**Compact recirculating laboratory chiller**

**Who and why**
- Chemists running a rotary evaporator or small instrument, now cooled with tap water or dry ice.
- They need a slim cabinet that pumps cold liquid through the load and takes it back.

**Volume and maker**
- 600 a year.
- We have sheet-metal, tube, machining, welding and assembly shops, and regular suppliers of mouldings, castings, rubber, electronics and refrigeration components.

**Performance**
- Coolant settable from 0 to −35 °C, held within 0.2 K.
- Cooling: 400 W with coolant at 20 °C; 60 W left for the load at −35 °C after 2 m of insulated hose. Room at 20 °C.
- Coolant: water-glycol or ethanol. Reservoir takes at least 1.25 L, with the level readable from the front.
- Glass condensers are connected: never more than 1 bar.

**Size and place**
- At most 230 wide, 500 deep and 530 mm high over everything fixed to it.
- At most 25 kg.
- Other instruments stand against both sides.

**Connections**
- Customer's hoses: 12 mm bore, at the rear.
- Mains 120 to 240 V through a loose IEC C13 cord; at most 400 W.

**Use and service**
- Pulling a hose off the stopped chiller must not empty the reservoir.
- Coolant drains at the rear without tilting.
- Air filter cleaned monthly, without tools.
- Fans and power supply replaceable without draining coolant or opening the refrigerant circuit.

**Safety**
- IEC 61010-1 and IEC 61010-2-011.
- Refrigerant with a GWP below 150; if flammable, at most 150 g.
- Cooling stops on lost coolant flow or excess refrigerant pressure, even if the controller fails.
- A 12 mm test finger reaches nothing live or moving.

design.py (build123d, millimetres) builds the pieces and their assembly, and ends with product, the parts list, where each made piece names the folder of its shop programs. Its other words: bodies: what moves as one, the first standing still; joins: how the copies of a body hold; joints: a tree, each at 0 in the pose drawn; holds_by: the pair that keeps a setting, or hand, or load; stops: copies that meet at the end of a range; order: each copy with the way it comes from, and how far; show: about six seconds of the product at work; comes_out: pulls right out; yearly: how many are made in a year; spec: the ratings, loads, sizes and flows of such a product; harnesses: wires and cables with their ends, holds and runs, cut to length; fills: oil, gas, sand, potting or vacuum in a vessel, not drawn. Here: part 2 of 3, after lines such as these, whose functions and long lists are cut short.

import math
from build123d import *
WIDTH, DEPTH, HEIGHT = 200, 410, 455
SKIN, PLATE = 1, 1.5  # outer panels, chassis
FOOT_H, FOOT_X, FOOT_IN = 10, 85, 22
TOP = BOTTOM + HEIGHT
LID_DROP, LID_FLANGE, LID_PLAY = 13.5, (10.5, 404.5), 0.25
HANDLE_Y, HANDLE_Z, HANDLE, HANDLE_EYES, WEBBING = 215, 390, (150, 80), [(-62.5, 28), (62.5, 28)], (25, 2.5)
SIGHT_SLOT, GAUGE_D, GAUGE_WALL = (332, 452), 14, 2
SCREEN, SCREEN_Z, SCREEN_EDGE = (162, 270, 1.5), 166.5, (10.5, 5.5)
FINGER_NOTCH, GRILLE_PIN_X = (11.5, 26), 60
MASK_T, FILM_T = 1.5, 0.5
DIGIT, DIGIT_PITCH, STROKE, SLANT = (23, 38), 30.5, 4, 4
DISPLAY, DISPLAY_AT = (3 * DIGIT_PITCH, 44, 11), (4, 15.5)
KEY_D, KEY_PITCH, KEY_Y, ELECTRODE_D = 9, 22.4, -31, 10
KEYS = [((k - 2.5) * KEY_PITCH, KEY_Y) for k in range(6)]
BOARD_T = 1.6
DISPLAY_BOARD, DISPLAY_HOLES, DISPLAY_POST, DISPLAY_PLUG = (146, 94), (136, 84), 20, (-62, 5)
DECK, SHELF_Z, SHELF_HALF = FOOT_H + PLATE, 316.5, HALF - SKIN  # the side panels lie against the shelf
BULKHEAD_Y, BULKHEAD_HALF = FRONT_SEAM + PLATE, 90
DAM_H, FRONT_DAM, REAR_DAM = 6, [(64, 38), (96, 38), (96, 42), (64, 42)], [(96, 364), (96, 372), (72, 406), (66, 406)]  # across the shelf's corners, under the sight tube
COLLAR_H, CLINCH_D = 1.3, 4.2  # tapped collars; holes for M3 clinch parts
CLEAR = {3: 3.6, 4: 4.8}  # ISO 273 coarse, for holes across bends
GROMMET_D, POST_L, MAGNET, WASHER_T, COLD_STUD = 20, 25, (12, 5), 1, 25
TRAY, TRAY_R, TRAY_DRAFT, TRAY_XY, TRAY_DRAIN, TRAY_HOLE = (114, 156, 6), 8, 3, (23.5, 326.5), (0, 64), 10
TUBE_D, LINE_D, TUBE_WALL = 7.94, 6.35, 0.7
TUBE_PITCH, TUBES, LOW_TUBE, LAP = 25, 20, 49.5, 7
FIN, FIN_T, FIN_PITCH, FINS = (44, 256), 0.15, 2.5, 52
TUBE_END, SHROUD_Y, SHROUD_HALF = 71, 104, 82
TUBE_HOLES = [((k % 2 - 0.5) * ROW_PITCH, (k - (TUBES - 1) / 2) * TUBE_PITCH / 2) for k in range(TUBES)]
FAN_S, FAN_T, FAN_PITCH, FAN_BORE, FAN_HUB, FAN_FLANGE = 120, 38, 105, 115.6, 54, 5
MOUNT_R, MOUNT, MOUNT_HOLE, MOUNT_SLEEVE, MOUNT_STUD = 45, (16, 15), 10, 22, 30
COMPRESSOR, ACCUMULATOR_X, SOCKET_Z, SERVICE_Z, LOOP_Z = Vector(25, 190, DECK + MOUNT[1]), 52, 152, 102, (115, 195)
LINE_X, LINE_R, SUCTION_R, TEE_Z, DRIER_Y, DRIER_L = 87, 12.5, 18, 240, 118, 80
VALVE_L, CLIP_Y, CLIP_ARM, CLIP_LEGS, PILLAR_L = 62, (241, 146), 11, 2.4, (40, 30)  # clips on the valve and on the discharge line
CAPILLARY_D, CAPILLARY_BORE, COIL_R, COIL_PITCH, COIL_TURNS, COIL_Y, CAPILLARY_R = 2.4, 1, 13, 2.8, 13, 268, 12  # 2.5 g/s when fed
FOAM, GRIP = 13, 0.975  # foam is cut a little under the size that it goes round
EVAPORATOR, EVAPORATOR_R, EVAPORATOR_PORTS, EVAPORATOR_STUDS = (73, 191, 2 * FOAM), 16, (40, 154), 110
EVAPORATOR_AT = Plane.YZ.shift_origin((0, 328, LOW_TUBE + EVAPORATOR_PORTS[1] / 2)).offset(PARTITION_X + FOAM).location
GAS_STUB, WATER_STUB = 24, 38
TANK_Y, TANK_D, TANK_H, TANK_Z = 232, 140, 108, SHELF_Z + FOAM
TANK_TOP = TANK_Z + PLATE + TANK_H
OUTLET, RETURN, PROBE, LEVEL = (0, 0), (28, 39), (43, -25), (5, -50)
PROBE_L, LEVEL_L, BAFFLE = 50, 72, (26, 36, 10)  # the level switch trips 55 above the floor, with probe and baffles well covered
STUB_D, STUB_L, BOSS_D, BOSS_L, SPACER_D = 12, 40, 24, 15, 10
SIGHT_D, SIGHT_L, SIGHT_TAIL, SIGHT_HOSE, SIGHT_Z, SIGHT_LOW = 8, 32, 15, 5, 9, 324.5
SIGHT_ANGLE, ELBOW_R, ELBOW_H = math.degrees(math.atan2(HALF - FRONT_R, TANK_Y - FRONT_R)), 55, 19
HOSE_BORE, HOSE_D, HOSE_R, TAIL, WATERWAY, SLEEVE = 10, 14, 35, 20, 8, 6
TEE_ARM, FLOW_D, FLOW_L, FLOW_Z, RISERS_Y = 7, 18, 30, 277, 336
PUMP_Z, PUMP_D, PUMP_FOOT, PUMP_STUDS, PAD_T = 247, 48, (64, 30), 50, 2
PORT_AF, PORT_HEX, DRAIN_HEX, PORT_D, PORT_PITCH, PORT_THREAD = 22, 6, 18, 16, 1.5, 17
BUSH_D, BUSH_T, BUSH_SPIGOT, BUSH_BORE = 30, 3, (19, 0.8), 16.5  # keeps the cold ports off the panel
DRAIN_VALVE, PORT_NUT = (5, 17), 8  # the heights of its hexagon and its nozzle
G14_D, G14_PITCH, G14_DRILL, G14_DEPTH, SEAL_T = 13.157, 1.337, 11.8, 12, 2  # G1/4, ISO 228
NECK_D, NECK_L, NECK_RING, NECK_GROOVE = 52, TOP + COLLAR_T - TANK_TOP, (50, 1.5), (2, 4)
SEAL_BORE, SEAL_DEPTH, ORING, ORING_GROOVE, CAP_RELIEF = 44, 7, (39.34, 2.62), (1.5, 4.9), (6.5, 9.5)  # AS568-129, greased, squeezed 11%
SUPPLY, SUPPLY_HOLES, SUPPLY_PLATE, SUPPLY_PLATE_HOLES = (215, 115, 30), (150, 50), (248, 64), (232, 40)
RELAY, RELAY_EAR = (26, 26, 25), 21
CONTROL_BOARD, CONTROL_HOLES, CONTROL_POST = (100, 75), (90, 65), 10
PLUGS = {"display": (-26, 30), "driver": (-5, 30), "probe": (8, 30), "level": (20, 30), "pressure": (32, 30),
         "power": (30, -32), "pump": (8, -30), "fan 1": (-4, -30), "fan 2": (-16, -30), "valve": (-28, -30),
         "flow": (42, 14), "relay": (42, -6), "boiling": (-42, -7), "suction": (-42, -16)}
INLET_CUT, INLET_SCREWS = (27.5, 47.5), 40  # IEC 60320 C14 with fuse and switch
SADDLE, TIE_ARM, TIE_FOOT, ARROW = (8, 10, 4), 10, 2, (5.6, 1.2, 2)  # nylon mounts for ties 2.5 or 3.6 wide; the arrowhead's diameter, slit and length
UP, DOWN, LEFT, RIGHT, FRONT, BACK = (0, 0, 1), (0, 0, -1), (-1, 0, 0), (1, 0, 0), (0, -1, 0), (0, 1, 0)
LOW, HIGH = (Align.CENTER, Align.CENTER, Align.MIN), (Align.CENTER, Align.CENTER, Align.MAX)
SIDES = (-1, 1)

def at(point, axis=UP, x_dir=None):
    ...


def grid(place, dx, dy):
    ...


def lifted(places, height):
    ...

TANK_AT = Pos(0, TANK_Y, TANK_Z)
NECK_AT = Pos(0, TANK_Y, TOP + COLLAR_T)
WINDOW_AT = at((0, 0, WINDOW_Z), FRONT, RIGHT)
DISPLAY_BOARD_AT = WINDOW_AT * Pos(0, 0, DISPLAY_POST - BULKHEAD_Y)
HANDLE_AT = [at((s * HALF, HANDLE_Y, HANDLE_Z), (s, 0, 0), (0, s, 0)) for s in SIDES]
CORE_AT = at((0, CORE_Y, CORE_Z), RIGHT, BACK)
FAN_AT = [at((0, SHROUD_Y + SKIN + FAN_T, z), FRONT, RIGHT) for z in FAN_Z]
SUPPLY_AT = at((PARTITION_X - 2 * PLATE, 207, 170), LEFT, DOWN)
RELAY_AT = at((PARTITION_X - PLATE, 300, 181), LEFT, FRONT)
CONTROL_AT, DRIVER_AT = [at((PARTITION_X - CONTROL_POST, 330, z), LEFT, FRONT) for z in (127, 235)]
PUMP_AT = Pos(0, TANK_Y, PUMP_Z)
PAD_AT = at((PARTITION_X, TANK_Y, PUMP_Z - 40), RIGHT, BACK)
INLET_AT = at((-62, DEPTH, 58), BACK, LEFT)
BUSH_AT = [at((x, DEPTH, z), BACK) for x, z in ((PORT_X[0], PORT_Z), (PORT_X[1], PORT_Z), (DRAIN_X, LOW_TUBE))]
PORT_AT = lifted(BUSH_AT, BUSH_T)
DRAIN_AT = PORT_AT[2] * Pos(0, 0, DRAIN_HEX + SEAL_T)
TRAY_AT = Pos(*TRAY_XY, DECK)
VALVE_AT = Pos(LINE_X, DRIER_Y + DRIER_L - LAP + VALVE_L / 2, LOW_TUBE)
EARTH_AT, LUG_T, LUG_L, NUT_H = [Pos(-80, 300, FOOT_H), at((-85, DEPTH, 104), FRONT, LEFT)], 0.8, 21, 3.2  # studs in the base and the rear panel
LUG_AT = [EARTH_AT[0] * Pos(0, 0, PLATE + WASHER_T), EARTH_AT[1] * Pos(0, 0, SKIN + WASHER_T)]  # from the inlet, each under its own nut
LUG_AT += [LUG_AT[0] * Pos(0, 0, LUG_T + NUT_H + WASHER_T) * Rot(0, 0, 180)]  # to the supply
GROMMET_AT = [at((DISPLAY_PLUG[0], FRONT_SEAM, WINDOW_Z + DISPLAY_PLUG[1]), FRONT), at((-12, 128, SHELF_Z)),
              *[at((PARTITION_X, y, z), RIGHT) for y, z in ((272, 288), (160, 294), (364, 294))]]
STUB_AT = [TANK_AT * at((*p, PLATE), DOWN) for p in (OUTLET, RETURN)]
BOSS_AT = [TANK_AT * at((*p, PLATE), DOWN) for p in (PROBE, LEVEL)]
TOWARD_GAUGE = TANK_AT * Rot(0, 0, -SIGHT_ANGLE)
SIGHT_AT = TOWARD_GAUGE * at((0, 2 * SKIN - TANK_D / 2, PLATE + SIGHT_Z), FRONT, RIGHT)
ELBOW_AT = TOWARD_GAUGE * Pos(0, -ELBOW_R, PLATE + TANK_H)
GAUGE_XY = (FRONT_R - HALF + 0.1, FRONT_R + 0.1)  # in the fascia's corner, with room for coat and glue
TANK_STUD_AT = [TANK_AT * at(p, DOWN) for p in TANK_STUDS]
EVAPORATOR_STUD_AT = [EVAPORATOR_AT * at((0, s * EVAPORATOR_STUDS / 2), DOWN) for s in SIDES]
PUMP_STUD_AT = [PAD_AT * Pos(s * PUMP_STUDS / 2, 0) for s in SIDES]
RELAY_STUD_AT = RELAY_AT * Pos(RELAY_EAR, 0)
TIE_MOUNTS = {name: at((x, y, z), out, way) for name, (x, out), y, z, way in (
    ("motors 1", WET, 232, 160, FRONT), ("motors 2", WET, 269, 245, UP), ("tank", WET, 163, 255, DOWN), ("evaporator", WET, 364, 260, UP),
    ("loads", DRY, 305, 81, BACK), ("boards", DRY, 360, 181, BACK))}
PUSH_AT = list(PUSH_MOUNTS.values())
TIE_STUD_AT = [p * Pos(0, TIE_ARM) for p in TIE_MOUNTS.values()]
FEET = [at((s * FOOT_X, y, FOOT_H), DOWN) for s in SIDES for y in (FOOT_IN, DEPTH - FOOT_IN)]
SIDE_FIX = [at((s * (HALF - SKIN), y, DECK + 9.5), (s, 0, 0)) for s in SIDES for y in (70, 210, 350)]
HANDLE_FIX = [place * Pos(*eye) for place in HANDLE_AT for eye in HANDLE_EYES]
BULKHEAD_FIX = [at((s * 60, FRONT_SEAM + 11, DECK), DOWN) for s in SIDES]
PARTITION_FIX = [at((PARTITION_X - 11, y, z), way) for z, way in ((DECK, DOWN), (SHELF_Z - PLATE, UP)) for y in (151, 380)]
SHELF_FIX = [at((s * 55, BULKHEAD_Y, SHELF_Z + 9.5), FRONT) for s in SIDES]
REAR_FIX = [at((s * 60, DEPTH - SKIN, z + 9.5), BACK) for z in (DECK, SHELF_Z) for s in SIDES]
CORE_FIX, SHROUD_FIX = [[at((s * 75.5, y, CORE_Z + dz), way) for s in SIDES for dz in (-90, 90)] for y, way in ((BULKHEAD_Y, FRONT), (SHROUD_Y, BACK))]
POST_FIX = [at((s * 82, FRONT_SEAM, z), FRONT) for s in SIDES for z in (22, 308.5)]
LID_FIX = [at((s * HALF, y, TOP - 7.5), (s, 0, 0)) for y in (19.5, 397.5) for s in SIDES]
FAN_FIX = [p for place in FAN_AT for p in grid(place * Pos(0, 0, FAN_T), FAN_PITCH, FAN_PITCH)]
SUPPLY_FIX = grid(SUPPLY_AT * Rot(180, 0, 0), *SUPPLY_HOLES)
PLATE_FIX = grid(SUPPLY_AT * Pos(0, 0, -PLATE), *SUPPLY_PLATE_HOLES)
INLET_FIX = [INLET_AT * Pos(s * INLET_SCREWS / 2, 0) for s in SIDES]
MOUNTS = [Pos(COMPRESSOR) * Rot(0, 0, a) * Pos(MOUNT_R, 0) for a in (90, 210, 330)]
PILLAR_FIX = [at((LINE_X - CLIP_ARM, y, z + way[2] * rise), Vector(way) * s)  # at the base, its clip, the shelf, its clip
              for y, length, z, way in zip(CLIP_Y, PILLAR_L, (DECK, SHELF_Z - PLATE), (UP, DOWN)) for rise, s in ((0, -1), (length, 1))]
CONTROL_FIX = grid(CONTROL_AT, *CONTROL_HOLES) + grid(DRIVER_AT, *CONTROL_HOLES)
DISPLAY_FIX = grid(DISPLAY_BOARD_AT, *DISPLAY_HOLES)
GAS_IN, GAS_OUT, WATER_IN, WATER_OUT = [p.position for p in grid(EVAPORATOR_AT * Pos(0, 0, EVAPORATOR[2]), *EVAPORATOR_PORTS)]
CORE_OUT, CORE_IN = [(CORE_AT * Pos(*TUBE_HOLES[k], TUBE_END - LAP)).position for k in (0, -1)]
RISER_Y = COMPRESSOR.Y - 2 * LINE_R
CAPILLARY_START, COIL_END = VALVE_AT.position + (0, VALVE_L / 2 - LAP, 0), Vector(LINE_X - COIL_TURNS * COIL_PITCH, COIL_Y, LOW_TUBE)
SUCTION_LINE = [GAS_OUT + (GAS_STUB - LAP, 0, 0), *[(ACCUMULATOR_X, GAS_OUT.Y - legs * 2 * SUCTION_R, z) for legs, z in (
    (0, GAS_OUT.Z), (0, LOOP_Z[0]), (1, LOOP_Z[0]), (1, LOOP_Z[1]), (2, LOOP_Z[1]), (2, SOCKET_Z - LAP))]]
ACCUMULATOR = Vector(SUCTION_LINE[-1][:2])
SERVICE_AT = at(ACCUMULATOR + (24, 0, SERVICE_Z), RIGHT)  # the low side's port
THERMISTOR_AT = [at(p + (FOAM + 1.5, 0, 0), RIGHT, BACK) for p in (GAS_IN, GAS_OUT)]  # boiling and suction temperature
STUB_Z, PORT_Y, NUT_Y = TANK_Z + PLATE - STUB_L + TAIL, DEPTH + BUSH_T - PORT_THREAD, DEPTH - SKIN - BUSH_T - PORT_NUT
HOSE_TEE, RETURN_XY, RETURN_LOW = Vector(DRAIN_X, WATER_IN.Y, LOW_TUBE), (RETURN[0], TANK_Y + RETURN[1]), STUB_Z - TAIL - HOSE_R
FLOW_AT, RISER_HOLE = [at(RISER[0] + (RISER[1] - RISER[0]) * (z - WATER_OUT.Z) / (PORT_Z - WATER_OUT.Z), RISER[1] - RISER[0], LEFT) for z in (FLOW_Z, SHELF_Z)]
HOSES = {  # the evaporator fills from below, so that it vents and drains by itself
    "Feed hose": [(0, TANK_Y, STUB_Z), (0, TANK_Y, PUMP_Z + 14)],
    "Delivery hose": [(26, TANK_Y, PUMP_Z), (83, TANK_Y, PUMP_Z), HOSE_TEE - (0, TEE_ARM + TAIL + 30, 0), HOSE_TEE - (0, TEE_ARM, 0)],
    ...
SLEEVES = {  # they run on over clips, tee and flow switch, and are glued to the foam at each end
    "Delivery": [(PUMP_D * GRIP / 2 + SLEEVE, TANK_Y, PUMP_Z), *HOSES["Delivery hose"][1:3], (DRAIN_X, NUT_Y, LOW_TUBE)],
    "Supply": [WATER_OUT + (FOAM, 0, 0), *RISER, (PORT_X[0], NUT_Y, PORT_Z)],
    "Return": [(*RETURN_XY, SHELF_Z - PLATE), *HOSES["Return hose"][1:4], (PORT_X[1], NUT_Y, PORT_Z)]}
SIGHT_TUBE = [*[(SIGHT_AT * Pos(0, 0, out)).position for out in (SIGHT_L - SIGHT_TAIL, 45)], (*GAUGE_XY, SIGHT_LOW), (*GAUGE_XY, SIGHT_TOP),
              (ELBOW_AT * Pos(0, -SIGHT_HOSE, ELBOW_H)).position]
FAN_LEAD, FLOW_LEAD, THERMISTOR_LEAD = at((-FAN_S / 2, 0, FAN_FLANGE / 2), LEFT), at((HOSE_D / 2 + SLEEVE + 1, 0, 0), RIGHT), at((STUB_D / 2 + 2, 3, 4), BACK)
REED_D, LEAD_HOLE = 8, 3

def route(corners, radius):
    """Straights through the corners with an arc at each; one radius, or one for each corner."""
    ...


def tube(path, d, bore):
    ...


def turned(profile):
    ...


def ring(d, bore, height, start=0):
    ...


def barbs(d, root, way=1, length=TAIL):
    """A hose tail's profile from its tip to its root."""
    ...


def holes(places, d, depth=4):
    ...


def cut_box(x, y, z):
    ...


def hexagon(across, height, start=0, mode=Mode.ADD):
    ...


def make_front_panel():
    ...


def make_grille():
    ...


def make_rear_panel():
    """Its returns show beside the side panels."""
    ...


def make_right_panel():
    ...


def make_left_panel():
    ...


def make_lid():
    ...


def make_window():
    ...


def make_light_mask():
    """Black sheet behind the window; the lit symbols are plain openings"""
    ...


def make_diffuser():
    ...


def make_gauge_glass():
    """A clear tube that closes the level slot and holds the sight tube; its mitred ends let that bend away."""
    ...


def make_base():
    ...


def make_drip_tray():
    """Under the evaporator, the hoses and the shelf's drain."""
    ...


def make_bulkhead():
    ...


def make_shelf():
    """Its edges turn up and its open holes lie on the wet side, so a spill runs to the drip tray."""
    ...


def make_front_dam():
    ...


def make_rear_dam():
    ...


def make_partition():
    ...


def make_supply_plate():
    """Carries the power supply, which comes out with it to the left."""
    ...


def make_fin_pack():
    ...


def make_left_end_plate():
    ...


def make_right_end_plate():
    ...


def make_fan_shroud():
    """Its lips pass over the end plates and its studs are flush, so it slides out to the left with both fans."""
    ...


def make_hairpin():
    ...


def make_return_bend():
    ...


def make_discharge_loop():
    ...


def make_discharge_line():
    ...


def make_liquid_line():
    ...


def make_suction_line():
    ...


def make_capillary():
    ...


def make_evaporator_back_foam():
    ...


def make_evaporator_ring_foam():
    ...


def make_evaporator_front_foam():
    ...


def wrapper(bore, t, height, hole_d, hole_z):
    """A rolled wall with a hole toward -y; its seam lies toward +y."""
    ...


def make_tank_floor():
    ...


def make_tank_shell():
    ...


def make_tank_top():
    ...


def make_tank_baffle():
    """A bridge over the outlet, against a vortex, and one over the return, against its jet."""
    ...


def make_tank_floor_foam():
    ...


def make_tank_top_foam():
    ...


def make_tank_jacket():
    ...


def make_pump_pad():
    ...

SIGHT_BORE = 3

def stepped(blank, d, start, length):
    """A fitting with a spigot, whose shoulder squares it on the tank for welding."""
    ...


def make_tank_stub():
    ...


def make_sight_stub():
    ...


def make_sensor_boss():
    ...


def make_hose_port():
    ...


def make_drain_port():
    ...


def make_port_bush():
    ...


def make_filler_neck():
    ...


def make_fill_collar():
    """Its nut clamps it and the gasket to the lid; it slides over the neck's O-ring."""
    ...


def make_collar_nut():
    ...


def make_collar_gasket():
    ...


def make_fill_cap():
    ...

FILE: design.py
# ---- Circuit boards

def board(size, pitch):
    with BuildPart() as part:
        Box(*size, BOARD_T, align=LOW)
        holes(grid(Pos(), *pitch), 3.2)
    return part.part


def make_control_board():
    return board(CONTROL_BOARD, CONTROL_HOLES)


def make_display_board():
    return board(DISPLAY_BOARD, DISPLAY_HOLES)


# ---- Bought units

def make_compressor():
    """Hermetic."""
    beside, top, service = ACCUMULATOR - (COMPRESSOR.X, COMPRESSOR.Y), SOCKET_Z - COMPRESSOR.Z, Pos(-COMPRESSOR) * SERVICE_AT
    with BuildPart() as part:
        with BuildSketch() as foot:
            RegularPolygon(MOUNT_R + 18, 3, rotation=90)
            fillet(foot.vertices(), 9)
        extrude(amount=2)
        add(turned([(0, -6), (30, -6, 8), (30, 108, 12), (5, 108), (5, top), (0, top)]))
        with Locations(beside):
            add(turned([(0, 40), (16, 40, 10), (16, 112, 9), (5.5, 112), (5.5, top), (0, top)]))
        add(tube(route([beside + (0, 0, 42), beside + (0, 0, 18), (0, 0, 18)], 14), 9.5, 8))
        with Locations((-16, 0, 104)):
            Box(16, 26, 16, align=LOW)  # terminal cover
        with Locations(service):
            Cylinder(4.2, 10, align=HIGH)
        for place, d in ((Pos(0, 0, top), LINE_D), (Pos(beside + (0, 0, top)), TUBE_D), (service, LINE_D)):
            holes([place], d + 0.1, LAP)
            holes([place], d - 2 * TUBE_WALL, 20)
        holes([Pos(-COMPRESSOR) * m for m in MOUNTS], MOUNT_HOLE)
    return part.part


def make_accumulator_sleeve():
    top = SOCKET_Z - COMPRESSOR.Z
    with BuildPart() as part:
        add(turned([(4.75, 34), (16 + SLEEVE, 34, 12), (16 + SLEEVE, top, 14), (5.5, top), (5.5, 112), (16, 112, 9), (16, 40, 10), (4.75, 40)]))
        holes([at((20, 0, SERVICE_Z - COMPRESSOR.Z), RIGHT)], 8.4, 8)
    return part.part


def make_service_valve():
    with BuildPart() as part:
        Cylinder(LINE_D / 2, LAP + 5, align=LOW)
        hexagon(12, 12, LAP + 5)
    return part.part


def make_thermistor():
    """Its saddle is bonded to a stub of the evaporator, under the foam."""
    with BuildPart() as part:
        with Locations((STUB_D / 2 + 1, 0)):
            Box(5, 6, 8, align=LOW)
        holes([Pos()], STUB_D + 0.06, 8)
    return part.part


def make_coil_tie():
    """Round the capillary's turns, which lie along x."""
    width = COIL_TURNS * COIL_PITCH + 0.5
    with BuildPart() as part:
        with BuildSketch():
            SlotOverall(width + 2, CAPILLARY_D + 2.2)
            SlotOverall(width, CAPILLARY_D + 0.2, mode=Mode.SUBTRACT)
        extrude(amount=1.25, both=True)
        with Locations((0, CAPILLARY_D / 2 + 2.5)):
            Box(4.5, 3.5, 4.5)  # its head
    return part.part


def make_evaporator():
    gas_in, gas_out, *water = grid(Pos(0, 0, EVAPORATOR[2]), *EVAPORATOR_PORTS)
    with BuildPart() as part:
        with BuildSketch():
            RectangleRounded(*EVAPORATOR[:2], EVAPORATOR_R)
        extrude(amount=EVAPORATOR[2])
        with Locations(gas_in, gas_out):
            Cylinder(STUB_D / 2, GAS_STUB, align=LOW)
        with Locations(*water):
            add(turned([(0, WATER_STUB), *barbs(HOSE_BORE, WATER_STUB - TAIL), (STUB_D / 2, WATER_STUB - TAIL), (STUB_D / 2, 0), (0, 0)]))
        with GridLocations(0, EVAPORATOR_STUDS, 1, 2):
            Cylinder(2, COLD_STUD, align=HIGH)
        with BuildSketch(Plane.XY.offset(3)):
            with GridLocations(EVAPORATOR_PORTS[0] - 5, 0, 2, 1):
                RectangleRounded(32, EVAPORATOR[1] - 8, 12)
        extrude(amount=EVAPORATOR[2] - 6, mode=Mode.SUBTRACT)
        holes(lifted(water, 20), WATERWAY, 25)
        for place, d, bore in ((gas_in, CAPILLARY_D, 2), (gas_out, TUBE_D, 6.5)):
            holes(lifted([place], GAS_STUB), d + 0.1, LAP)
            holes(lifted([place], GAS_STUB), bore, GAS_STUB + 5)
    return part.part


def make_drier():
    with BuildPart() as part:
        add(turned([(LINE_D / 2 + 0.05, 0), (4.2, 0), (4.2, 8), (9.5, 16), (9.5, DRIER_L / 2),
                    (8.5, DRIER_L / 2), (8.5, 17), (2.5, 8), (2.5, LAP), (LINE_D / 2 + 0.05, LAP)]))
        mirror(about=Plane.XY.offset(DRIER_L / 2))
        with Locations(at((0, 8.8, 28), BACK)):  # charging valve, 1/4 SAE flare, with its cap
            Cylinder(3.2, 26, align=LOW)
            with Locations((0, 0, 26)):
                hexagon(12, 14)
    return part.part


def make_valve():
    """Pulsed every 6 s to hold 7 K between the thermistors: about 60% open for 450 W, 30% at -40 C."""
    with BuildPart() as part:
        Box(16, 20, 20)
        with Locations((0, 0, 10)):
            Box(18, 25, 28, align=LOW)  # coil
            Cylinder(5, 34, align=LOW)
        Cylinder(LINE_D / 2, VALVE_L, rotation=(90, 0, 0))
        holes([at((0, -VALVE_L / 2, 0), FRONT)], LINE_D - 2 * TUBE_WALL, VALVE_L / 2)
        holes([at((0, 0, 0), FRONT)], 2, VALVE_L / 2)
        holes([at((0, VALVE_L / 2, 0), BACK)], LINE_D - 2 * TUBE_WALL, LAP)
    return part.part


def make_line_clip():
    """A P-clip with its loop downward; origin on the tube's axis."""
    r = DECK + PILLAR_L[0] + CLIP_LEGS - LOW_TUBE
    with BuildPart() as part:
        with BuildSketch(Plane.XZ):
            Circle(r)
            with Locations((0, r)):
                Rectangle(CLIP_ARM + 5, CLIP_LEGS, align=Align.MAX)
            Circle(LINE_D / 2 - 0.05, mode=Mode.SUBTRACT)
        extrude(amount=5, both=True)
        holes([Pos(-CLIP_ARM, 0, r)], 4.4)
    return part.part


def make_tee():
    with BuildPart() as part:
        Cylinder(4.2, 2 * (5 + LAP))
        with Locations(at((0, 0, 0), LEFT)):
            Cylinder(4, 5 + LAP, align=LOW)
        holes([Pos(), at((-LAP, 0, 0), LEFT)], LINE_D - 2 * TUBE_WALL, LAP)
        holes([at(Vector(way) * (5 + LAP), way) for way in (UP, DOWN, LEFT)], LINE_D + 0.1, LAP)
    return part.part


def make_pressure_switch():
    return turned([(2.4, 0), (LINE_D / 2, 0), (LINE_D / 2, 30), (9, 32), (9, 58), (0, 58), (0, 28), (2.4, 28)])


def make_pump():
    """Origin in the middle of the volute, inlet up."""
    foot = PUMP_AT.inverse() * PAD_AT * Pos(0, 0, PAD_T)
    with BuildPart() as part:
        add(turned([(0, 14 + TAIL), *barbs(HOSE_BORE, 14), (7, 14), (7, 11), (PUMP_D / 2, 11, 3), (PUMP_D / 2, -12), (21, -12), (21, -62, 3), (0, -62)]))
        with Locations(at((0, 0, 0), RIGHT)):
            add(turned([(0, 26 + TAIL), *barbs(HOSE_BORE, 26), (7, 26), (7, 15), (0, 15)]))
        with Locations(foot):
            Box(*PUMP_FOOT, 3, align=LOW)
            Box(26, PUMP_FOOT[1], 20, align=LOW)
        Cylinder(19, 12, mode=Mode.SUBTRACT)
        holes([Pos(0, 0, 25), at((30, 0, 0), RIGHT)], WATERWAY, 25)
        holes([foot * Pos(s * PUMP_STUDS / 2, 0) for s in SIDES], 4.5)
    return part.part


def hose_tail(root, d):
    return turned([(0, root + TAIL), *barbs(HOSE_BORE, root), (d / 2, root), (d / 2, 0), (0, 0)])


def make_hose_tee():
    with BuildPart() as part:
        with Locations(*[at((0, 0, 0), way) for way in (FRONT, BACK, LEFT)]):
            add(hose_tail(TEE_ARM, STUB_D))
        holes([at((0, 0, 0), FRONT), at((-30, 0, 0), LEFT)], WATERWAY, 30)
    return part.part


def make_flow_switch():
    with BuildPart() as part:
        add(hose_tail(FLOW_L / 2, FLOW_D))
        mirror(about=Plane.XY)
        with Locations(FLOW_LEAD):
            Cylinder(REED_D / 2, FLOW_LEAD.position.X, align=HIGH)  # the lead's potted neck stands through the foam
        holes([Pos()], WATERWAY, FLOW_L + TAIL)
    return part.part


def make_tray_drain():
    """Pushed up through base and tray; its tail points to the rear."""
    r, low = TRAY_HOLE / 2, -PLATE - 5
    with BuildPart() as part:
        add(turned([(0, SKIN + 0.6), (r + 1, SKIN + 0.6), (r + 1, SKIN), (r, SKIN), (r, -PLATE), (r + 1.5, -PLATE), (r + 1.5, low - 3), (0, low - 3)]))
        with Locations(at((0, 0, low), BACK)):
            Cylinder(3, 32, align=LOW)
            Cylinder(2, 32, align=LOW, mode=Mode.SUBTRACT)
        holes([Pos()], 6, -low + 2)
    return part.part


def make_fan_frame():
    with BuildPart() as part:
        with BuildSketch(Plane.XY, Plane.XY.offset(FAN_T - FAN_FLANGE)):
            RectangleRounded(FAN_S, FAN_S, 6.3)
        extrude(amount=FAN_FLANGE)
        Cylinder(FAN_S / 2 - 0.2, FAN_T, align=LOW)
        Cylinder(FAN_BORE / 2, FAN_T, align=LOW, mode=Mode.SUBTRACT)
        Cylinder(FAN_HUB / 2, 4.5, align=LOW)
        for turn in (0, 90):
            Box(FAN_BORE + 2, 4.6, 4.5, rotation=(0, 0, turn), align=LOW)
        holes(grid(Pos(), FAN_PITCH, FAN_PITCH), 4.3, FAN_T)
    return part.part


def make_fan_rotor():
    with BuildPart() as part:
        with Locations((0, 0, 21)):
            with PolarLocations(40, 5):
                Box(32, 36, 1.5, rotation=(45, 0, 0))
            Cylinder(FAN_BORE / 2 - 1.5, 32, mode=Mode.INTERSECT)
            Cylinder(FAN_HUB / 2, 32.2)
    return part.part


TERMINALS = [(SUPPLY[0] / 2 - 8.5, 9.5 * k - 50, 19.5) for k in range(9)]  # L, N, earth, three minus, three plus


def make_power_supply():
    with BuildPart() as part:
        Box(*SUPPLY, align=LOW)
        cut_box((SUPPLY[0] / 2 - 17, SUPPLY[0]), (-SUPPLY[1], SUPPLY[1]), (17, SUPPLY[2]))
        with Locations(*TERMINALS):
            Cylinder(3.3, 2.5, align=HIGH)
        with Locations((38 - SUPPLY[0] / 2, 0, SUPPLY[2] - 1)):
            add(ring(60, 24, 1), mode=Mode.SUBTRACT)  # its fan
        holes(grid(Pos(), *SUPPLY_HOLES), 4)
    return part.part


DRIVER_TERMINALS = [(42, y, 6.5) for y in (-20, -12, 4, 12, 20)]  # mouths of the screw terminals: plus, minus, U, V, W
DRIVER_SOCKET = (PLUGS["driver"][0], -32.5, BOARD_T + 7)  # JST XH 3, opto-isolated: fault, speed, return


def make_driver():
    with BuildPart() as part:
        add(board(CONTROL_BOARD, CONTROL_HOLES))
        Box(66, 54, 8, align=LOW)
        with GridLocations(6, 0, 11, 1):
            Box(1.5, 54, 28, align=LOW)  # heat sink
        with Locations(*DRIVER_TERMINALS):
            Box(8, 7, 11, align=(Align.MAX, Align.CENTER, Align.CENTER))
        with Locations(DRIVER_SOCKET):
            Box(12.4, 5.8, 7, align=HIGH)
    return part.part


RELAY_TABS = [(x, y, RELAY[2] + 10) for x, y in ((8, 0), (-8, 0), (0, 8), (0, -8))]  # contact in and out, coil


def make_relay():
    with BuildPart() as part:
        Box(*RELAY, align=LOW)
        with Locations((RELAY_EAR - 2, 0)):
            Box(18, 14, 2, align=LOW)
        with Locations(*RELAY_TABS):
            Box(0.8, 6.3, 10, align=HIGH)
        holes([Pos(RELAY_EAR, 0)], CLEAR[4])
    return part.part


INLET_TABS = [(-7, -15.5, -32), (7, -15.5, -32), (0, -11.5, -32), *[(x, y, -32) for x in (-4, 4) for y in (10.5, 17.5)]]


def make_inlet():
    with BuildPart() as part:
        with BuildSketch():
            RectangleRounded(31, 51.5, 2)
            SlotOverall(INLET_SCREWS + 10, 14)
        extrude(amount=3)
        Box(INLET_CUT[0] - 0.4, INLET_CUT[1] - 0.4, 24, align=HIGH)
        with BuildSketch(Plane.XY.offset(3)):
            Polygon((-12.3, -21.8), (12.3, -21.8), (12.3, -10.2), (7.3, -5.2), (-7.3, -5.2), (-12.3, -10.2), align=None)
        extrude(amount=-16.5, mode=Mode.SUBTRACT)
        with Locations(*[(x, y, -14) for x, y, _ in INLET_TABS[:3]]):
            Box(2, 4, 15.5, align=LOW)
        with Locations(*INLET_TABS):
            Box(0.8, 4.8, 9, align=LOW)
        cut_box((-9.6, 9.6), (7.5, 20.5), (-6, 3))  # the rocker's well
        cut_box((-12, 12), (-3.5, 4), (2.5, 3))  # fuse drawer
        with Locations(*[(s * INLET_SCREWS / 2, 0, 3) for s in SIDES]):
            CounterSinkHole(1.7, 3.36, 3, 90)
    return part.part


def make_rocker():
    with BuildPart() as part:
        with BuildSketch(Plane.XZ):
            Polygon((-8.8, 3.2), (-8.2, -3), (8.2, -3), (8.8, 3.2), (0, 1.8), align=None)
        extrude(amount=6.3, both=True)
    return part.part


def segments(lit):
    w, h, s, gap = DIGIT[0] / 2, DIGIT[1] / 2, STROKE, 0.4
    bar, post = [(gap - w + 1, h), (s + gap - w, h - s), (w - s - gap, h - s), (w - 1 - gap, h)], [(w, h - 1 - gap), (w - s, h - s - gap), (w - s, s / 2 + gap), (w, gap + 0.5)]
    shapes = {"g": [(1.5 - w, 0), (s + gap - w, -s / 2), (w - s - gap, -s / 2), (w - 1.5, 0), (w - s - gap, s / 2), (s + gap - w, s / 2)],
              "p": [(w + 3, -h), (w + 6.5, -h), (w + 6.5, 3.5 - h), (w + 3, 3.5 - h)]}
    for name, shape, i, j in (("a", bar, 1, 1), ("d", bar, 1, -1), ("b", post, 1, 1), ("c", post, 1, -1), ("e", post, -1, -1), ("f", post, -1, 1)):
        shapes[name] = [(i * x, j * y) for x, y in shape]
    return [Solid.extrude(Face(Wire.make_polygon([((k - 1) * DIGIT_PITCH + x + y * math.tan(math.radians(SLANT)), y, DISPLAY[2]) for x, y in shapes[name]])), (0, 0, -1))
            for k, names in enumerate(("abged", "abcdefgp", "abgcd") if lit else ("cf", "", "ef")) for name in names]


def make_display():
    with BuildPart() as part:
        Box(*DISPLAY, align=LOW)
        add(segments(True) + segments(False), mode=Mode.SUBTRACT)
    return part.part


def make_handle():
    """Webbing folded to a U, which hangs flat and turns up in the hand."""
    (across, down), (w, t) = HANDLE, WEBBING
    with BuildPart() as part:
        Box(across, down, t, align=LOW)
        with Locations((0, w)):
            Box(across - 2 * w, down, 4 * t, mode=Mode.SUBTRACT)
        with Locations(*[(s * (across - w) / 2, (w - down) / 2) for s in SIDES]):
            Box(w, w, 2 * t, align=LOW)  # the folds
        holes([Pos(*eye) for eye in HANDLE_EYES], 4.3)
    return part.part


def make_screen_edge():
    with BuildPart() as part:
        with BuildSketch():
            with Locations((0, -SCREEN_EDGE[1] / 2)):
                Rectangle(SCREEN[0] + 2 * SCREEN_EDGE[0], SCREEN[1] + SCREEN_EDGE[1])
            Rectangle(*SCREEN[:2], mode=Mode.SUBTRACT)
            with Locations(*[(p.position.X, p.position.Z - SCREEN_Z) for p in POST_FIX[::2]]):  # clear of the lower magnets
                Circle(MAGNET[0] / 2 + 1, mode=Mode.SUBTRACT)
        extrude(amount=-SCREEN[2])
    return part.part


def make_sight_elbow():
    r = SIGHT_D / 2
    with BuildPart() as part:
        add(stepped(Cylinder(r, ELBOW_H + r, align=LOW, mode=Mode.PRIVATE), SIGHT_D, 0, PLATE))
        with Locations(at((0, 0, ELBOW_H), FRONT)):
            add(turned([(0, SIGHT_HOSE + SIGHT_TAIL), *barbs(SIGHT_HOSE, SIGHT_HOSE, length=SIGHT_TAIL), (SIGHT_HOSE / 2, 0), (0, 0)]))
        holes([Pos(0, 0, 1), at((0, -ELBOW_H - 1, ELBOW_H), FRONT)], SIGHT_BORE, ELBOW_H + 1)
    return part.part


def sensor(tip, cable):
    """G1/4 sensor with its shoulder at z = 0."""
    with BuildPart() as part:
        add(turned([(0, -tip), (3, 3 - tip), (3, -G14_DEPTH), (G14_D / 2, -G14_DEPTH), (G14_D / 2, 0), (4, 0), (4, cable), (0, cable)]))
        hexagon(19, 7)
    return part.part


def make_drain_valve():
    with BuildPart() as part:
        hexagon(19, DRAIN_VALVE[0])
        Cylinder(G14_D / 2, G14_DEPTH, align=HIGH)
        holes([Pos()], 9, 7)  # down to the seat
        holes([Pos()], 5, G14_DEPTH)
    return part.part


def make_drain_spindle():
    """Screwed down on its seat; two turns open it, and the liquid leaves by its nozzle."""
    low, tip = DRAIN_VALVE
    with BuildPart() as part:
        add(turned([(0, -7), (3.2, -7), (3.2, -2), (4.5, -2), (4.5, low + 0.5), (9, low + 0.5), (9, low + 4), (3.8, low + 4), (3.8, tip - 4), (4.4, tip - 4), (3.6, tip), (0, tip)]))
        holes([Pos(0, 0, tip)], 4.5, tip + 5.5)
        holes([at((0, 0, -4), RIGHT)], 3)
    return part.part


def screw(d, length, head, height, washer=0):
    tip, top = washer - length, washer + height
    with BuildPart() as part:
        add(turned([(0, tip), (d / 2 - 0.4, tip), (d / 2, tip + 0.4), (d / 2, 0), (head / 2, 0), (head / 2, top, height / 2), (0, top)]))
        with Locations((0, 0, top)):
            for turn in (0, 90):
                Box(head * 0.55, d / 4, height * 1.3, rotation=(0, 0, turn), mode=Mode.SUBTRACT)
    return part.part


def make_inlet_screw():
    with BuildPart() as part:
        add(turned([(0, -8), (1.5, -8), (1.5, -1.86), (3.36, 0), (0, 0)]))
        hexagon(2, 1.2, -1.2, Mode.SUBTRACT)
    return part.part


def pillar(length):
    with BuildPart() as part:
        Cylinder(4.13, length, align=LOW)
        chamfer(part.edges().filter_by(GeomType.CIRCLE), 0.56)
        with BuildSketch():
            RegularPolygon(3.5, 6, major_radius=False, rotation=30)
        extrude(amount=length, mode=Mode.INTERSECT)
        holes([Pos(), Pos(0, 0, length)], 4, 10)
    return part.part


def make_lock_nut():
    with BuildPart() as part:
        add(nut(4, 7, NUT_H))
        add(ring(6.4, 4, 1.8, NUT_H))
    return part.part


def nut(d, across, height):
    with BuildPart() as part:
        hexagon(across, height)
        holes([Pos()], d, height)
    return part.part


def make_post():
    with BuildPart() as part:
        hexagon(5.5, POST_L)
        Cylinder(1.5, 6, align=HIGH)
        holes([Pos(0, 0, POST_L)], 3, 6)
    return part.part


def saddle():
    """The wires lie on it along x; the tie passes through it along y."""
    Box(*SADDLE, align=LOW)
    cut_box((-2.2, 2.2), (-SADDLE[1], SADDLE[1] / 2), (1, 2.7))


def make_push_mount():
    """The split arrowhead springs open behind the sheet."""
    stem, tip = CLEAR[4] / 2 - 0.25, -PLATE - ARROW[2]
    with BuildPart() as part:
        add(turned([(0, 0), (stem, 0), (stem, -PLATE), (ARROW[0] / 2, -PLATE), (ARROW[0] / 2 - ARROW[2], tip), (0, tip)]))
        Box(ARROW[1], ARROW[0], -tip, align=HIGH, mode=Mode.SUBTRACT)
        saddle()
    return part.part


def make_tie_mount():
    with BuildPart() as part:
        with BuildSketch(Pos(0, TIE_ARM / 2)):
            RectangleRounded(SADDLE[1], SADDLE[1] + TIE_ARM, 2)
        extrude(amount=TIE_FOOT)
        saddle()
        holes([Pos(0, TIE_ARM)], 4.4)
    return part.part


def make_earth_lug():
    with BuildPart() as part:
        add(ring(8, 4.3, LUG_T))
        with Locations((0, 10, 0)):
            Box(4, 14, LUG_T, align=LOW)
        with Locations(at((0, LUG_L, 2), BACK)):
            Cylinder(2.1, 10.5, align=HIGH)
    return part.part


def hose(name):
    return tube(route(HOSES[name], HOSE_R), HOSE_D, HOSE_BORE)


def sleeve(name):
    return tube(route(SLEEVES[name], HOSE_R), HOSE_D + 2 * SLEEVE, HOSE_D)


def make_delivery_sleeve():
    """With a branch to the evaporator, mitred at the tee."""
    length = HOSE_TEE.X - WATER_IN.X - FOAM
    with BuildPart() as part:
        add(sleeve("Delivery"))
        with Locations(at(HOSE_TEE, LEFT)):
            add(ring(HOSE_D + 2 * SLEEVE - 1, HOSE_D, length - HOSE_D / 2, HOSE_D / 2))
            Cylinder(HOSE_D / 2 - 0.1, length, align=LOW, mode=Mode.SUBTRACT)
    return part.part


def pierced(foam, place, d):
    """Foam with a hole for a lead, made at fitting."""
    with BuildPart() as part:
        add(foam)
        with Locations(place):
            Cylinder(d / 2, 2 * FOAM, mode=Mode.SUBTRACT)
    return part.part


def make_suction_sleeve():
    path = route(SUCTION_LINE, SUCTION_R)
    bare = (LAP + 1) / path.length
    return tube(path.trim(bare, 1 - bare), TUBE_D + 2 * SLEEVE, TUBE_D)


def ends(corners, inward):
    """A place this far in from each end of a hose."""
    return [at(a, Vector(b) - Vector(a)) * Pos(0, 0, inward) for a, b in (corners[:2], corners[:-3:-1])]


def between(first, second, z):
    """The place of a U that joins two of the condenser's tubes."""
    a, b = Vector(TUBE_HOLES[first]), Vector(TUBE_HOLES[second])
    return CORE_AT * at((a + b) / 2 + (0, 0, z), UP, b - a)


if __name__ == "__main__":
    m3, m4, m4_short = screw(3, 6, 5.6, 2.4), screw(4, 8, 8, 3.1, WASHER_T), screw(4, 6, 8, 3.1, WASHER_T)
    foot_screw, handle_screw, inlet_screw = screw(4, 8, 8, 3.1), screw(4, 10, 8, 3.1), make_inlet_screw()
    handle, front_dam, rear_dam = make_handle(), make_front_dam(), make_rear_dam()
    nut4, lock_nut, port_nut = nut(4, 7, NUT_H), make_lock_nut(), nut(PORT_D, 24, PORT_NUT)
    clinch_nut = turned([(1.5, -0.9), (CLINCH_D / 2, -0.9), (CLINCH_D / 2, 0), (3.15, 0), (3.15, 1.5), (1.5, 1.5)])

    foot = turned([(2.15, 0), (10, 0), (8.5, FOOT_H, 1), (4.5, FOOT_H), (4.5, 2.8), (2.15, 2.8)])
    mount = turned([(3.75, -MOUNT[1]), (MOUNT[0] / 2, -MOUNT[1]), (MOUNT[0] / 2, 0), (MOUNT_HOLE / 2, 0), (MOUNT_HOLE / 2, 2), (7, 2), (7, 6, 1), (3.75, 6)])
    mount_stud, mount_sleeve, mount_washer = Cylinder(2, MOUNT_STUD, align=LOW), ring(6, 4.3, MOUNT_SLEEVE), ring(15, 4.3, WASHER_T)
    grille_pin = turned([(0, 0), (2.75, 0), (2.75, 1), (2, 1), (2, 12), (0, 12)])
    boot, port_sleeve, stub_sleeve = turned([(11, 0), (17, 0), (17, 32), (2, 32), (2, 26), (11, 26)]), ring(38, 26, 17), pierced(ring(30, STUB_D * GRIP, 12, -1.5), THERMISTOR_LEAD * Pos(0, 0, FOAM), LEAD_HOLE)
    baffle, thermistor, line_clip, coil_tie = make_tank_baffle(), make_thermistor(), make_line_clip(), make_coil_tie()
    grommet = turned([(10, 0), (10, -PLATE), (12.5, -PLATE, 0.8), (12.5, -3.5, 0.8), (7.5, -3.5, 0.4), (7.5, 2, 0.4), (12.5, 2, 0.8), (12.5, 0, 0.8)])
    magnet = turned([(0, -6), (1.5, -6), (1.5, 0), (MAGNET[0] / 2, 0), (MAGNET[0] / 2, MAGNET[1]), (0, MAGNET[1])])
    stud, weld_stud = Cylinder(2, 15, align=LOW), turned([(0, 0), (2.75, 0), (2.75, 1), (2, 1), (2, COLD_STUD), (0, COLD_STUD)])
    spacer, seal, washer = ring(SPACER_D, 6, FOAM), ring(20.6, 13.7, SEAL_T), ring(8, 4.3, WASHER_T)
    magnet_washer, port_washer, bush = ring(9, 3.2, WASHER_T), ring(BUSH_D, 17, BUSH_T), make_port_bush()
    clip, sight_clip = ring(HOSE_D + 1, HOSE_D - 0.4, 7, -3.5), ring(SIGHT_D + 0.8, SIGHT_D - 0.4, 5, -2.5)
    standoff, long_standoff = ring(CLINCH_D, 3, CONTROL_POST), ring(CLINCH_D, 3, DISPLAY_POST)
    touch_spring = ring(ELECTRODE_D, ELECTRODE_D - 1, BULKHEAD_Y - DISPLAY_POST - BOARD_T - SKIN - MASK_T - FILM_T)
    hairpin, return_bend, ring_foam, post, lug = make_hairpin(), make_return_bend(), make_evaporator_ring_foam(), make_post(), make_earth_lug()
    tank_stub, boss, hose_port = make_tank_stub(), make_sensor_boss(), make_hose_port()
    fan_frame, fan_rotor = make_fan_frame(), make_fan_rotor()
    push_mount, tie_mount, tie_stud = make_push_mount(), make_tie_mount(), Cylinder(2, 10, align=LOW)
    on_display_board, on_grille = DISPLAY_BOARD_AT * Pos(0, 0, BOARD_T), at((0, SKIN, SCREEN_Z), FRONT, RIGHT)
    coil_middle = (LINE_X + COIL_END.X) / 2
    assembly = Compound(children=[
        Location() * make_base(),  # Base-1
        Location() * make_bulkhead(),  # Bulkhead-1
        Location() * make_shelf(),  # Shelf-1
        Location() * make_partition(),  # Partition-1
        Location() * make_front_panel(),  # Front panel-1
        Location() * make_grille(),  # Grille-1
        Location() * make_rear_panel(),  # Rear panel-1
        Location() * make_left_panel(),  # Left panel-1
        Location() * make_right_panel(),  # Right panel-1
        Location() * make_lid(),  # Lid-1
        *[p * handle for p in HANDLE_AT],  # Handle
        on_grille * Box(*SCREEN, align=HIGH),  # Dust screen-1
        on_grille * make_screen_edge(),  # Screen edge-1
        *[at((s * GRILLE_PIN_X, SKIN, DECK + 2), BACK) * grille_pin for s in SIDES],  # Grille pin
        TRAY_AT * make_drip_tray(),  # Drip tray-1
        TRAY_AT * Pos(TRAY_DRAIN) * make_tray_drain(),  # Tray drain-1
        *[p * foot for p in FEET],  # Foot
        *[p * post for p in lifted(POST_FIX, SKIN)],  # Grille post
        *[p * magnet_washer for p in lifted(POST_FIX, SKIN + POST_L)],  # Magnet washer
        *[p * magnet for p in lifted(POST_FIX, SKIN + POST_L + WASHER_T)],  # Grille magnet
        *[p * grommet for p in GROMMET_AT],  # Grommet
        *[Pos(0, 0, SHELF_Z + DAM_H / 2) * Rot(0, turn, 0) * front_dam for turn in (0, 180)],  # Front dam
        *[Pos(0, 0, SHELF_Z + DAM_H / 2) * Rot(0, turn, 0) * rear_dam for turn in (0, 180)],  # Rear dam
        WINDOW_AT * make_window(),  # Window-1
        WINDOW_AT * Pos(0, 0, -SKIN) * make_light_mask(),  # Light mask-1
        WINDOW_AT * Pos(0, 0, -SKIN - MASK_T) * make_diffuser(),  # Diffuser-1
        DISPLAY_BOARD_AT * make_display_board(),  # Display board-1
        on_display_board * Pos(DISPLAY_AT) * make_display(),  # Display case-1
        on_display_board * Pos(DISPLAY_AT) * Compound(segments(True)),  # LED segments-1
        on_display_board * Pos(DISPLAY_AT) * Compound(segments(False)),  # Dark segments-1
        *[on_display_board * Pos(key) * touch_spring for key in KEYS],  # Touch electrode
        CORE_AT * Pos(0, 0, -(FINS - 1) * FIN_PITCH / 2) * make_fin_pack(),  # Fin pack-1
        Location() * make_left_end_plate(),  # Left end plate-1
        Location() * make_right_end_plate(),  # Right end plate-1
        *[between(k, k + 1, 0) * hairpin for k in range(0, TUBES, 2)],  # Hairpin
        *[between(k, k + 1, TUBE_END - LAP) * return_bend for k in range(1, TUBES - 1, 2)],  # Return bend
        Location() * make_fan_shroud(),  # Fan shroud-1
        *[p * fan_frame for p in FAN_AT],  # Fan frame
        *[p * fan_rotor for p in FAN_AT],  # Fan rotor
        Pos(COMPRESSOR) * make_compressor(),  # Compressor-1
        *[p * mount for p in MOUNTS],  # Compressor mount
        *[p * mount_stud for p in lifted(MOUNTS, -MOUNT[1] - PLATE)],  # Mount stud
        *[p * mount_sleeve for p in lifted(MOUNTS, -MOUNT[1])],  # Mount sleeve
        *[p * mount_washer for p in lifted(MOUNTS, MOUNT_SLEEVE - MOUNT[1])],  # Mount washer
        SERVICE_AT * Pos(0, 0, -LAP) * make_service_valve(),  # Service valve-1
        Pos(ACCUMULATOR.X, ACCUMULATOR.Y, COMPRESSOR.Z) * make_accumulator_sleeve(),  # Accumulator sleeve-1
        Location() * make_discharge_loop(),  # Discharge loop-1
        Pos(LINE_X, RISER_Y, TEE_Z) * make_tee(),  # Tee-1
        at((LINE_X - 5, RISER_Y, TEE_Z), LEFT) * make_pressure_switch(),  # Pressure switch-1
        Location() * make_discharge_line(),  # Discharge line-1
        Location() * make_liquid_line(),  # Liquid line-1
        at((LINE_X, DRIER_Y, LOW_TUBE), BACK, LEFT) * make_drier(),  # Filter drier-1
        VALVE_AT * make_valve(),  # Injection valve-1
        Pos(PILLAR_FIX[0].position) * pillar(PILLAR_L[0]),  # Valve pillar-1
        Pos(PILLAR_FIX[3].position) * pillar(PILLAR_L[1]),  # Line pillar-1
        Pos(LINE_X, CLIP_Y[0], LOW_TUBE) * line_clip,  # Line clip-1
        Pos(LINE_X, CLIP_Y[1], CORE_IN.Z) * Rot(180, 0, 0) * line_clip,  # Line clip-2
        at(CAPILLARY_START, BACK) * ring(LINE_D - 2 * TUBE_WALL - 0.1, CAPILLARY_D + 0.1, LAP),  # Capillary bush-1
        Location() * make_capillary(),  # Capillary-1
        *[Pos(coil_middle + s * COIL_PITCH / 4, COIL_Y + s * COIL_R, LOW_TUBE - COIL_R) * Rot(0, 0, 90 - 90 * s) * coil_tie for s in SIDES],  # Coil tie
        Pos(coil_middle - 7, COIL_Y, DECK + SKIN) * Box(30, 24, FOAM, align=LOW),  # Coil pad-1
        *[p * thermistor for p in THERMISTOR_AT],  # Thermistor
        *[p * stub_sleeve for p in THERMISTOR_AT],  # Stub sleeve
        EVAPORATOR_AT * make_evaporator(),  # Evaporator-1
        Location() * make_suction_line(),  # Suction line-1
        Location() * make_suction_sleeve(),  # Suction sleeve-1
        EVAPORATOR_AT * Pos(0, 0, -FOAM) * make_evaporator_back_foam(),  # Evaporator back foam-1
        *[EVAPORATOR_AT * Pos(0, 0, z) * ring_foam for z in (0, FOAM)],  # Evaporator ring foam
        EVAPORATOR_AT * Pos(0, 0, EVAPORATOR[2]) * make_evaporator_front_foam(),  # Evaporator front foam-1
        TANK_AT * make_tank_floor(),  # Tank floor-1
        TOWARD_GAUGE * Pos(0, 0, PLATE) * make_tank_shell(),  # Tank shell-1
        Pos(0, TANK_Y, TANK_TOP) * make_tank_top(),  # Tank top-1
        NECK_AT * make_filler_neck(),  # Filler neck-1
        *[p * tank_stub for p in STUB_AT],  # Tank stub
        *[TANK_AT * Pos(*p, PLATE) * Rot(0, 0, math.degrees(math.atan2(RETURN[1], RETURN[0]))) * baffle for p in (OUTLET, RETURN)],  # Tank baffle
        SIGHT_AT * make_sight_stub(),  # Sight stub-1
        ELBOW_AT * make_sight_elbow(),  # Sight elbow-1
        *[p * boss for p in BOSS_AT],  # Sensor boss
        *[p * weld_stud for p in TANK_STUD_AT],  # Tank stud
        *[p * spacer for p in TANK_STUD_AT + EVAPORATOR_STUD_AT],  # Spacer
        TANK_AT * Pos(0, 0, -FOAM) * make_tank_floor_foam(),  # Tank floor foam-1
        TOWARD_GAUGE * Pos(0, 0, -FOAM) * make_tank_jacket(),  # Tank jacket-1
        Pos(0, TANK_Y, TANK_TOP + PLATE) * make_tank_top_foam(),  # Tank top foam-1
        BOSS_AT[0] * Pos(0, 0, BOSS_L + SEAL_T) * sensor(PROBE_L, 25),  # Temperature probe-1
        BOSS_AT[1] * Pos(0, 0, BOSS_L + SEAL_T) * sensor(LEVEL_L, 25),  # Level switch-1
        *[p * boot for p in lifted(BOSS_AT, FOAM + 2 * PLATE)],  # Sensor boot
        *[p * seal for p in lifted(BOSS_AT, BOSS_L) + lifted(PORT_AT[2:], DRAIN_HEX)],  # Sealing washer
        Pos(0, TANK_Y, TOP) * make_fill_collar(),  # Fill collar-1
        Pos(0, TANK_Y, TOP) * make_collar_gasket(),  # Collar gasket-1
        Pos(0, TANK_Y, TOP - SKIN) * make_collar_nut(),  # Collar nut-1
        NECK_AT * Pos(0, 0, -sum(NECK_GROOVE) / 2) * Torus(sum(NECK_RING) / 2, NECK_RING[1] / 2),  # Neck O-ring-1
        NECK_AT * make_fill_cap(),  # Fill cap-1
        NECK_AT * Pos(0, 0, -sum(ORING_GROOVE) / 2) * Torus(sum(ORING) / 2, ORING[1] / 2),  # Cap O-ring-1
        PAD_AT * make_pump_pad(),  # Pump pad-1
        PUMP_AT * make_pump(),  # Pump-1
        PUMP_AT * Pos(0, 0, -HOSE_D) * Rot(0, 0, 90) * wrapper(PUMP_D * GRIP, SLEEVE, SHELF_Z - PLATE - PUMP_Z + HOSE_D, HOSE_D, HOSE_D),  # Pump sleeve-1
        *[p * bush for p in BUSH_AT],  # Port bush
        *[p * hose_port for p in PORT_AT[:2]],  # Hose port
        PORT_AT[2] * make_drain_port(),  # Drain port-1
        DRAIN_AT * make_drain_valve(),  # Drain valve-1
        DRAIN_AT * make_drain_spindle(),  # Drain spindle-1
        *[p * port_washer for p in lifted(BUSH_AT, -SKIN - BUSH_T)],  # Port washer
        *[p * port_nut for p in lifted(BUSH_AT, NUT_Y - DEPTH)],  # Port nut
        *[p * port_sleeve for p in lifted(BUSH_AT, -SKIN - 17)],  # Port sleeve
        Location() * hose("Feed hose"),  # Feed hose-1
        Location() * hose("Delivery hose"),  # Delivery hose-1
        Location() * hose("Inlet hose"),  # Inlet hose-1
        Location() * hose("Drain hose"),  # Drain hose-1
        Location() * hose("Outlet hose"),  # Outlet hose-1
        Location() * hose("Supply hose"),  # Supply hose-1
        Location() * hose("Return hose"),  # Return hose-1
        Pos(HOSE_TEE) * make_hose_tee(),  # Hose tee-1
        FLOW_AT * make_flow_switch(),  # Flow switch-1
        Location() * make_delivery_sleeve(),  # Delivery sleeve-1
        Location() * pierced(sleeve("Supply"), FLOW_AT * FLOW_LEAD, REED_D * GRIP),  # Supply sleeve-1
        Location() * sleeve("Return"),  # Return sleeve-1
        *[p * clip for corners in HOSES.values() for p in ends(corners, 10)],  # Hose clip
        Location() * tube(route(SIGHT_TUBE, 14), SIGHT_D, SIGHT_HOSE),  # Sight tube-1
        *[p * sight_clip for p in ends(SIGHT_TUBE, 7)],  # Sight clip
        Pos(*GAUGE_XY, sum(SIGHT_SLOT) / 2) * Rot(0, 0, -90 - SIGHT_ANGLE) * make_gauge_glass(),  # Gauge glass-1
        SUPPLY_AT * make_power_supply(),  # Power supply-1
        SUPPLY_AT * make_supply_plate(),  # Supply plate-1
        RELAY_AT * make_relay(),  # Compressor relay-1
        RELAY_STUD_AT * Pos(0, 0, -PLATE) * stud,  # Relay stud-1
        RELAY_STUD_AT * Pos(0, 0, 2) * lock_nut,  # Relay nut-1
        DRIVER_AT * make_driver(),  # Compressor driver-1
        CONTROL_AT * make_control_board(),  # Control board-1
        INLET_AT * make_inlet(),  # Mains inlet-1
        INLET_AT * Pos(0, 14, 2) * Rot(0, -9, 0) * make_rocker(),  # Mains rocker-1
        *[p * standoff for p in lifted(CONTROL_FIX, -CONTROL_POST)],  # Board standoff
        *[p * long_standoff for p in lifted(DISPLAY_FIX, -DISPLAY_POST)],  # Display standoff
        *[p * push_mount for p in PUSH_AT],  # Push mount
        *[p * tie_mount for p in TIE_MOUNTS.values()],  # Tie mount
        *[p * tie_stud for p in lifted(TIE_STUD_AT, -PLATE)],  # Tie stud
        *[p * lock_nut for p in lifted(TIE_STUD_AT, TIE_FOOT)],  # Tie nut
        *[p * stud for p in EARTH_AT],  # Earth stud
        *[p * lug for p in LUG_AT],  # Earth lug
        *[p * washer for p in lifted(LUG_AT, -WASHER_T)],  # Earth washer
        *[p * nut4 for p in lifted(LUG_AT, LUG_T)],  # Earth nut
        *[p * Rot(180, 0, 0) * clinch_nut for p in lifted(LID_FIX + INLET_FIX, -SKIN)],  # Clinch nut
        *[p * stud for p in lifted(PUMP_STUD_AT, -PLATE)],  # Pump stud
        *[p * lock_nut for p in lifted(PUMP_STUD_AT, PAD_T + 3)],  # Pump nut
        *[p * lock_nut for p in lifted(TANK_STUD_AT, FOAM + PLATE)],  # Tank nut
        *[p * lock_nut for p in lifted(EVAPORATOR_STUD_AT, FOAM + PLATE)],  # Evaporator nut
        *[p * lock_nut for p in lifted(MOUNTS, MOUNT_SLEEVE - MOUNT[1] + WASHER_T)],  # Mount nut
        *[p * Rot(180, 0, 0) * stud for p in lifted(FAN_FIX, SKIN)],  # Fan stud
        *[p * Rot(180, 0, 0) * lock_nut for p in lifted(FAN_FIX, -FAN_FLANGE)],  # Fan nut
        *[p * foot_screw for p in lifted(FEET, 2.8)],  # Foot screw
        *[p * handle_screw for p in lifted(HANDLE_FIX, WEBBING[1])],  # Handle screw
        *[p * Rot(180, 0, 0) * lock_nut for p in lifted(HANDLE_FIX, -SKIN)],  # Handle nut
        *[p * m4 for p in lifted(SIDE_FIX, SKIN)],  # Side screw
        *[p * m4 for p in lifted(REAR_FIX, SKIN)],  # Rear screw
        *[p * m4 for p in lifted(SHROUD_FIX, SKIN)],  # Shroud screw
        *[p * m4 for p in lifted(BULKHEAD_FIX + CORE_FIX, PLATE)],  # Bulkhead screw
        *[p * m4 for p in lifted(PARTITION_FIX[:2], PLATE)],  # Partition screw
        *[p * m4 for p in lifted(SHELF_FIX, PLATE)],  # Shelf screw
        *[p * m4 for p in lifted(PARTITION_FIX[2:], PLATE)],  # Sealing screw
        *[p * m4 for p in lifted(PILLAR_FIX[::2], PLATE) + lifted(PILLAR_FIX[1::2], CLIP_LEGS)],  # Pillar screw
        *[p * m4 for p in lifted(PLATE_FIX, PLATE)],  # Plate screw
        *[p * m4_short for p in lifted(SUPPLY_FIX, PLATE)],  # Supply screw
        *[p * m3 for p in lifted(CONTROL_FIX + DISPLAY_FIX, BOARD_T)],  # Board screw
        *[p * inlet_screw for p in lifted(INLET_FIX, 3)],  # Inlet screw
        *[p * m3 for p in lifted(LID_FIX, LID_PLAY + SKIN)],  # Lid screw
    ])
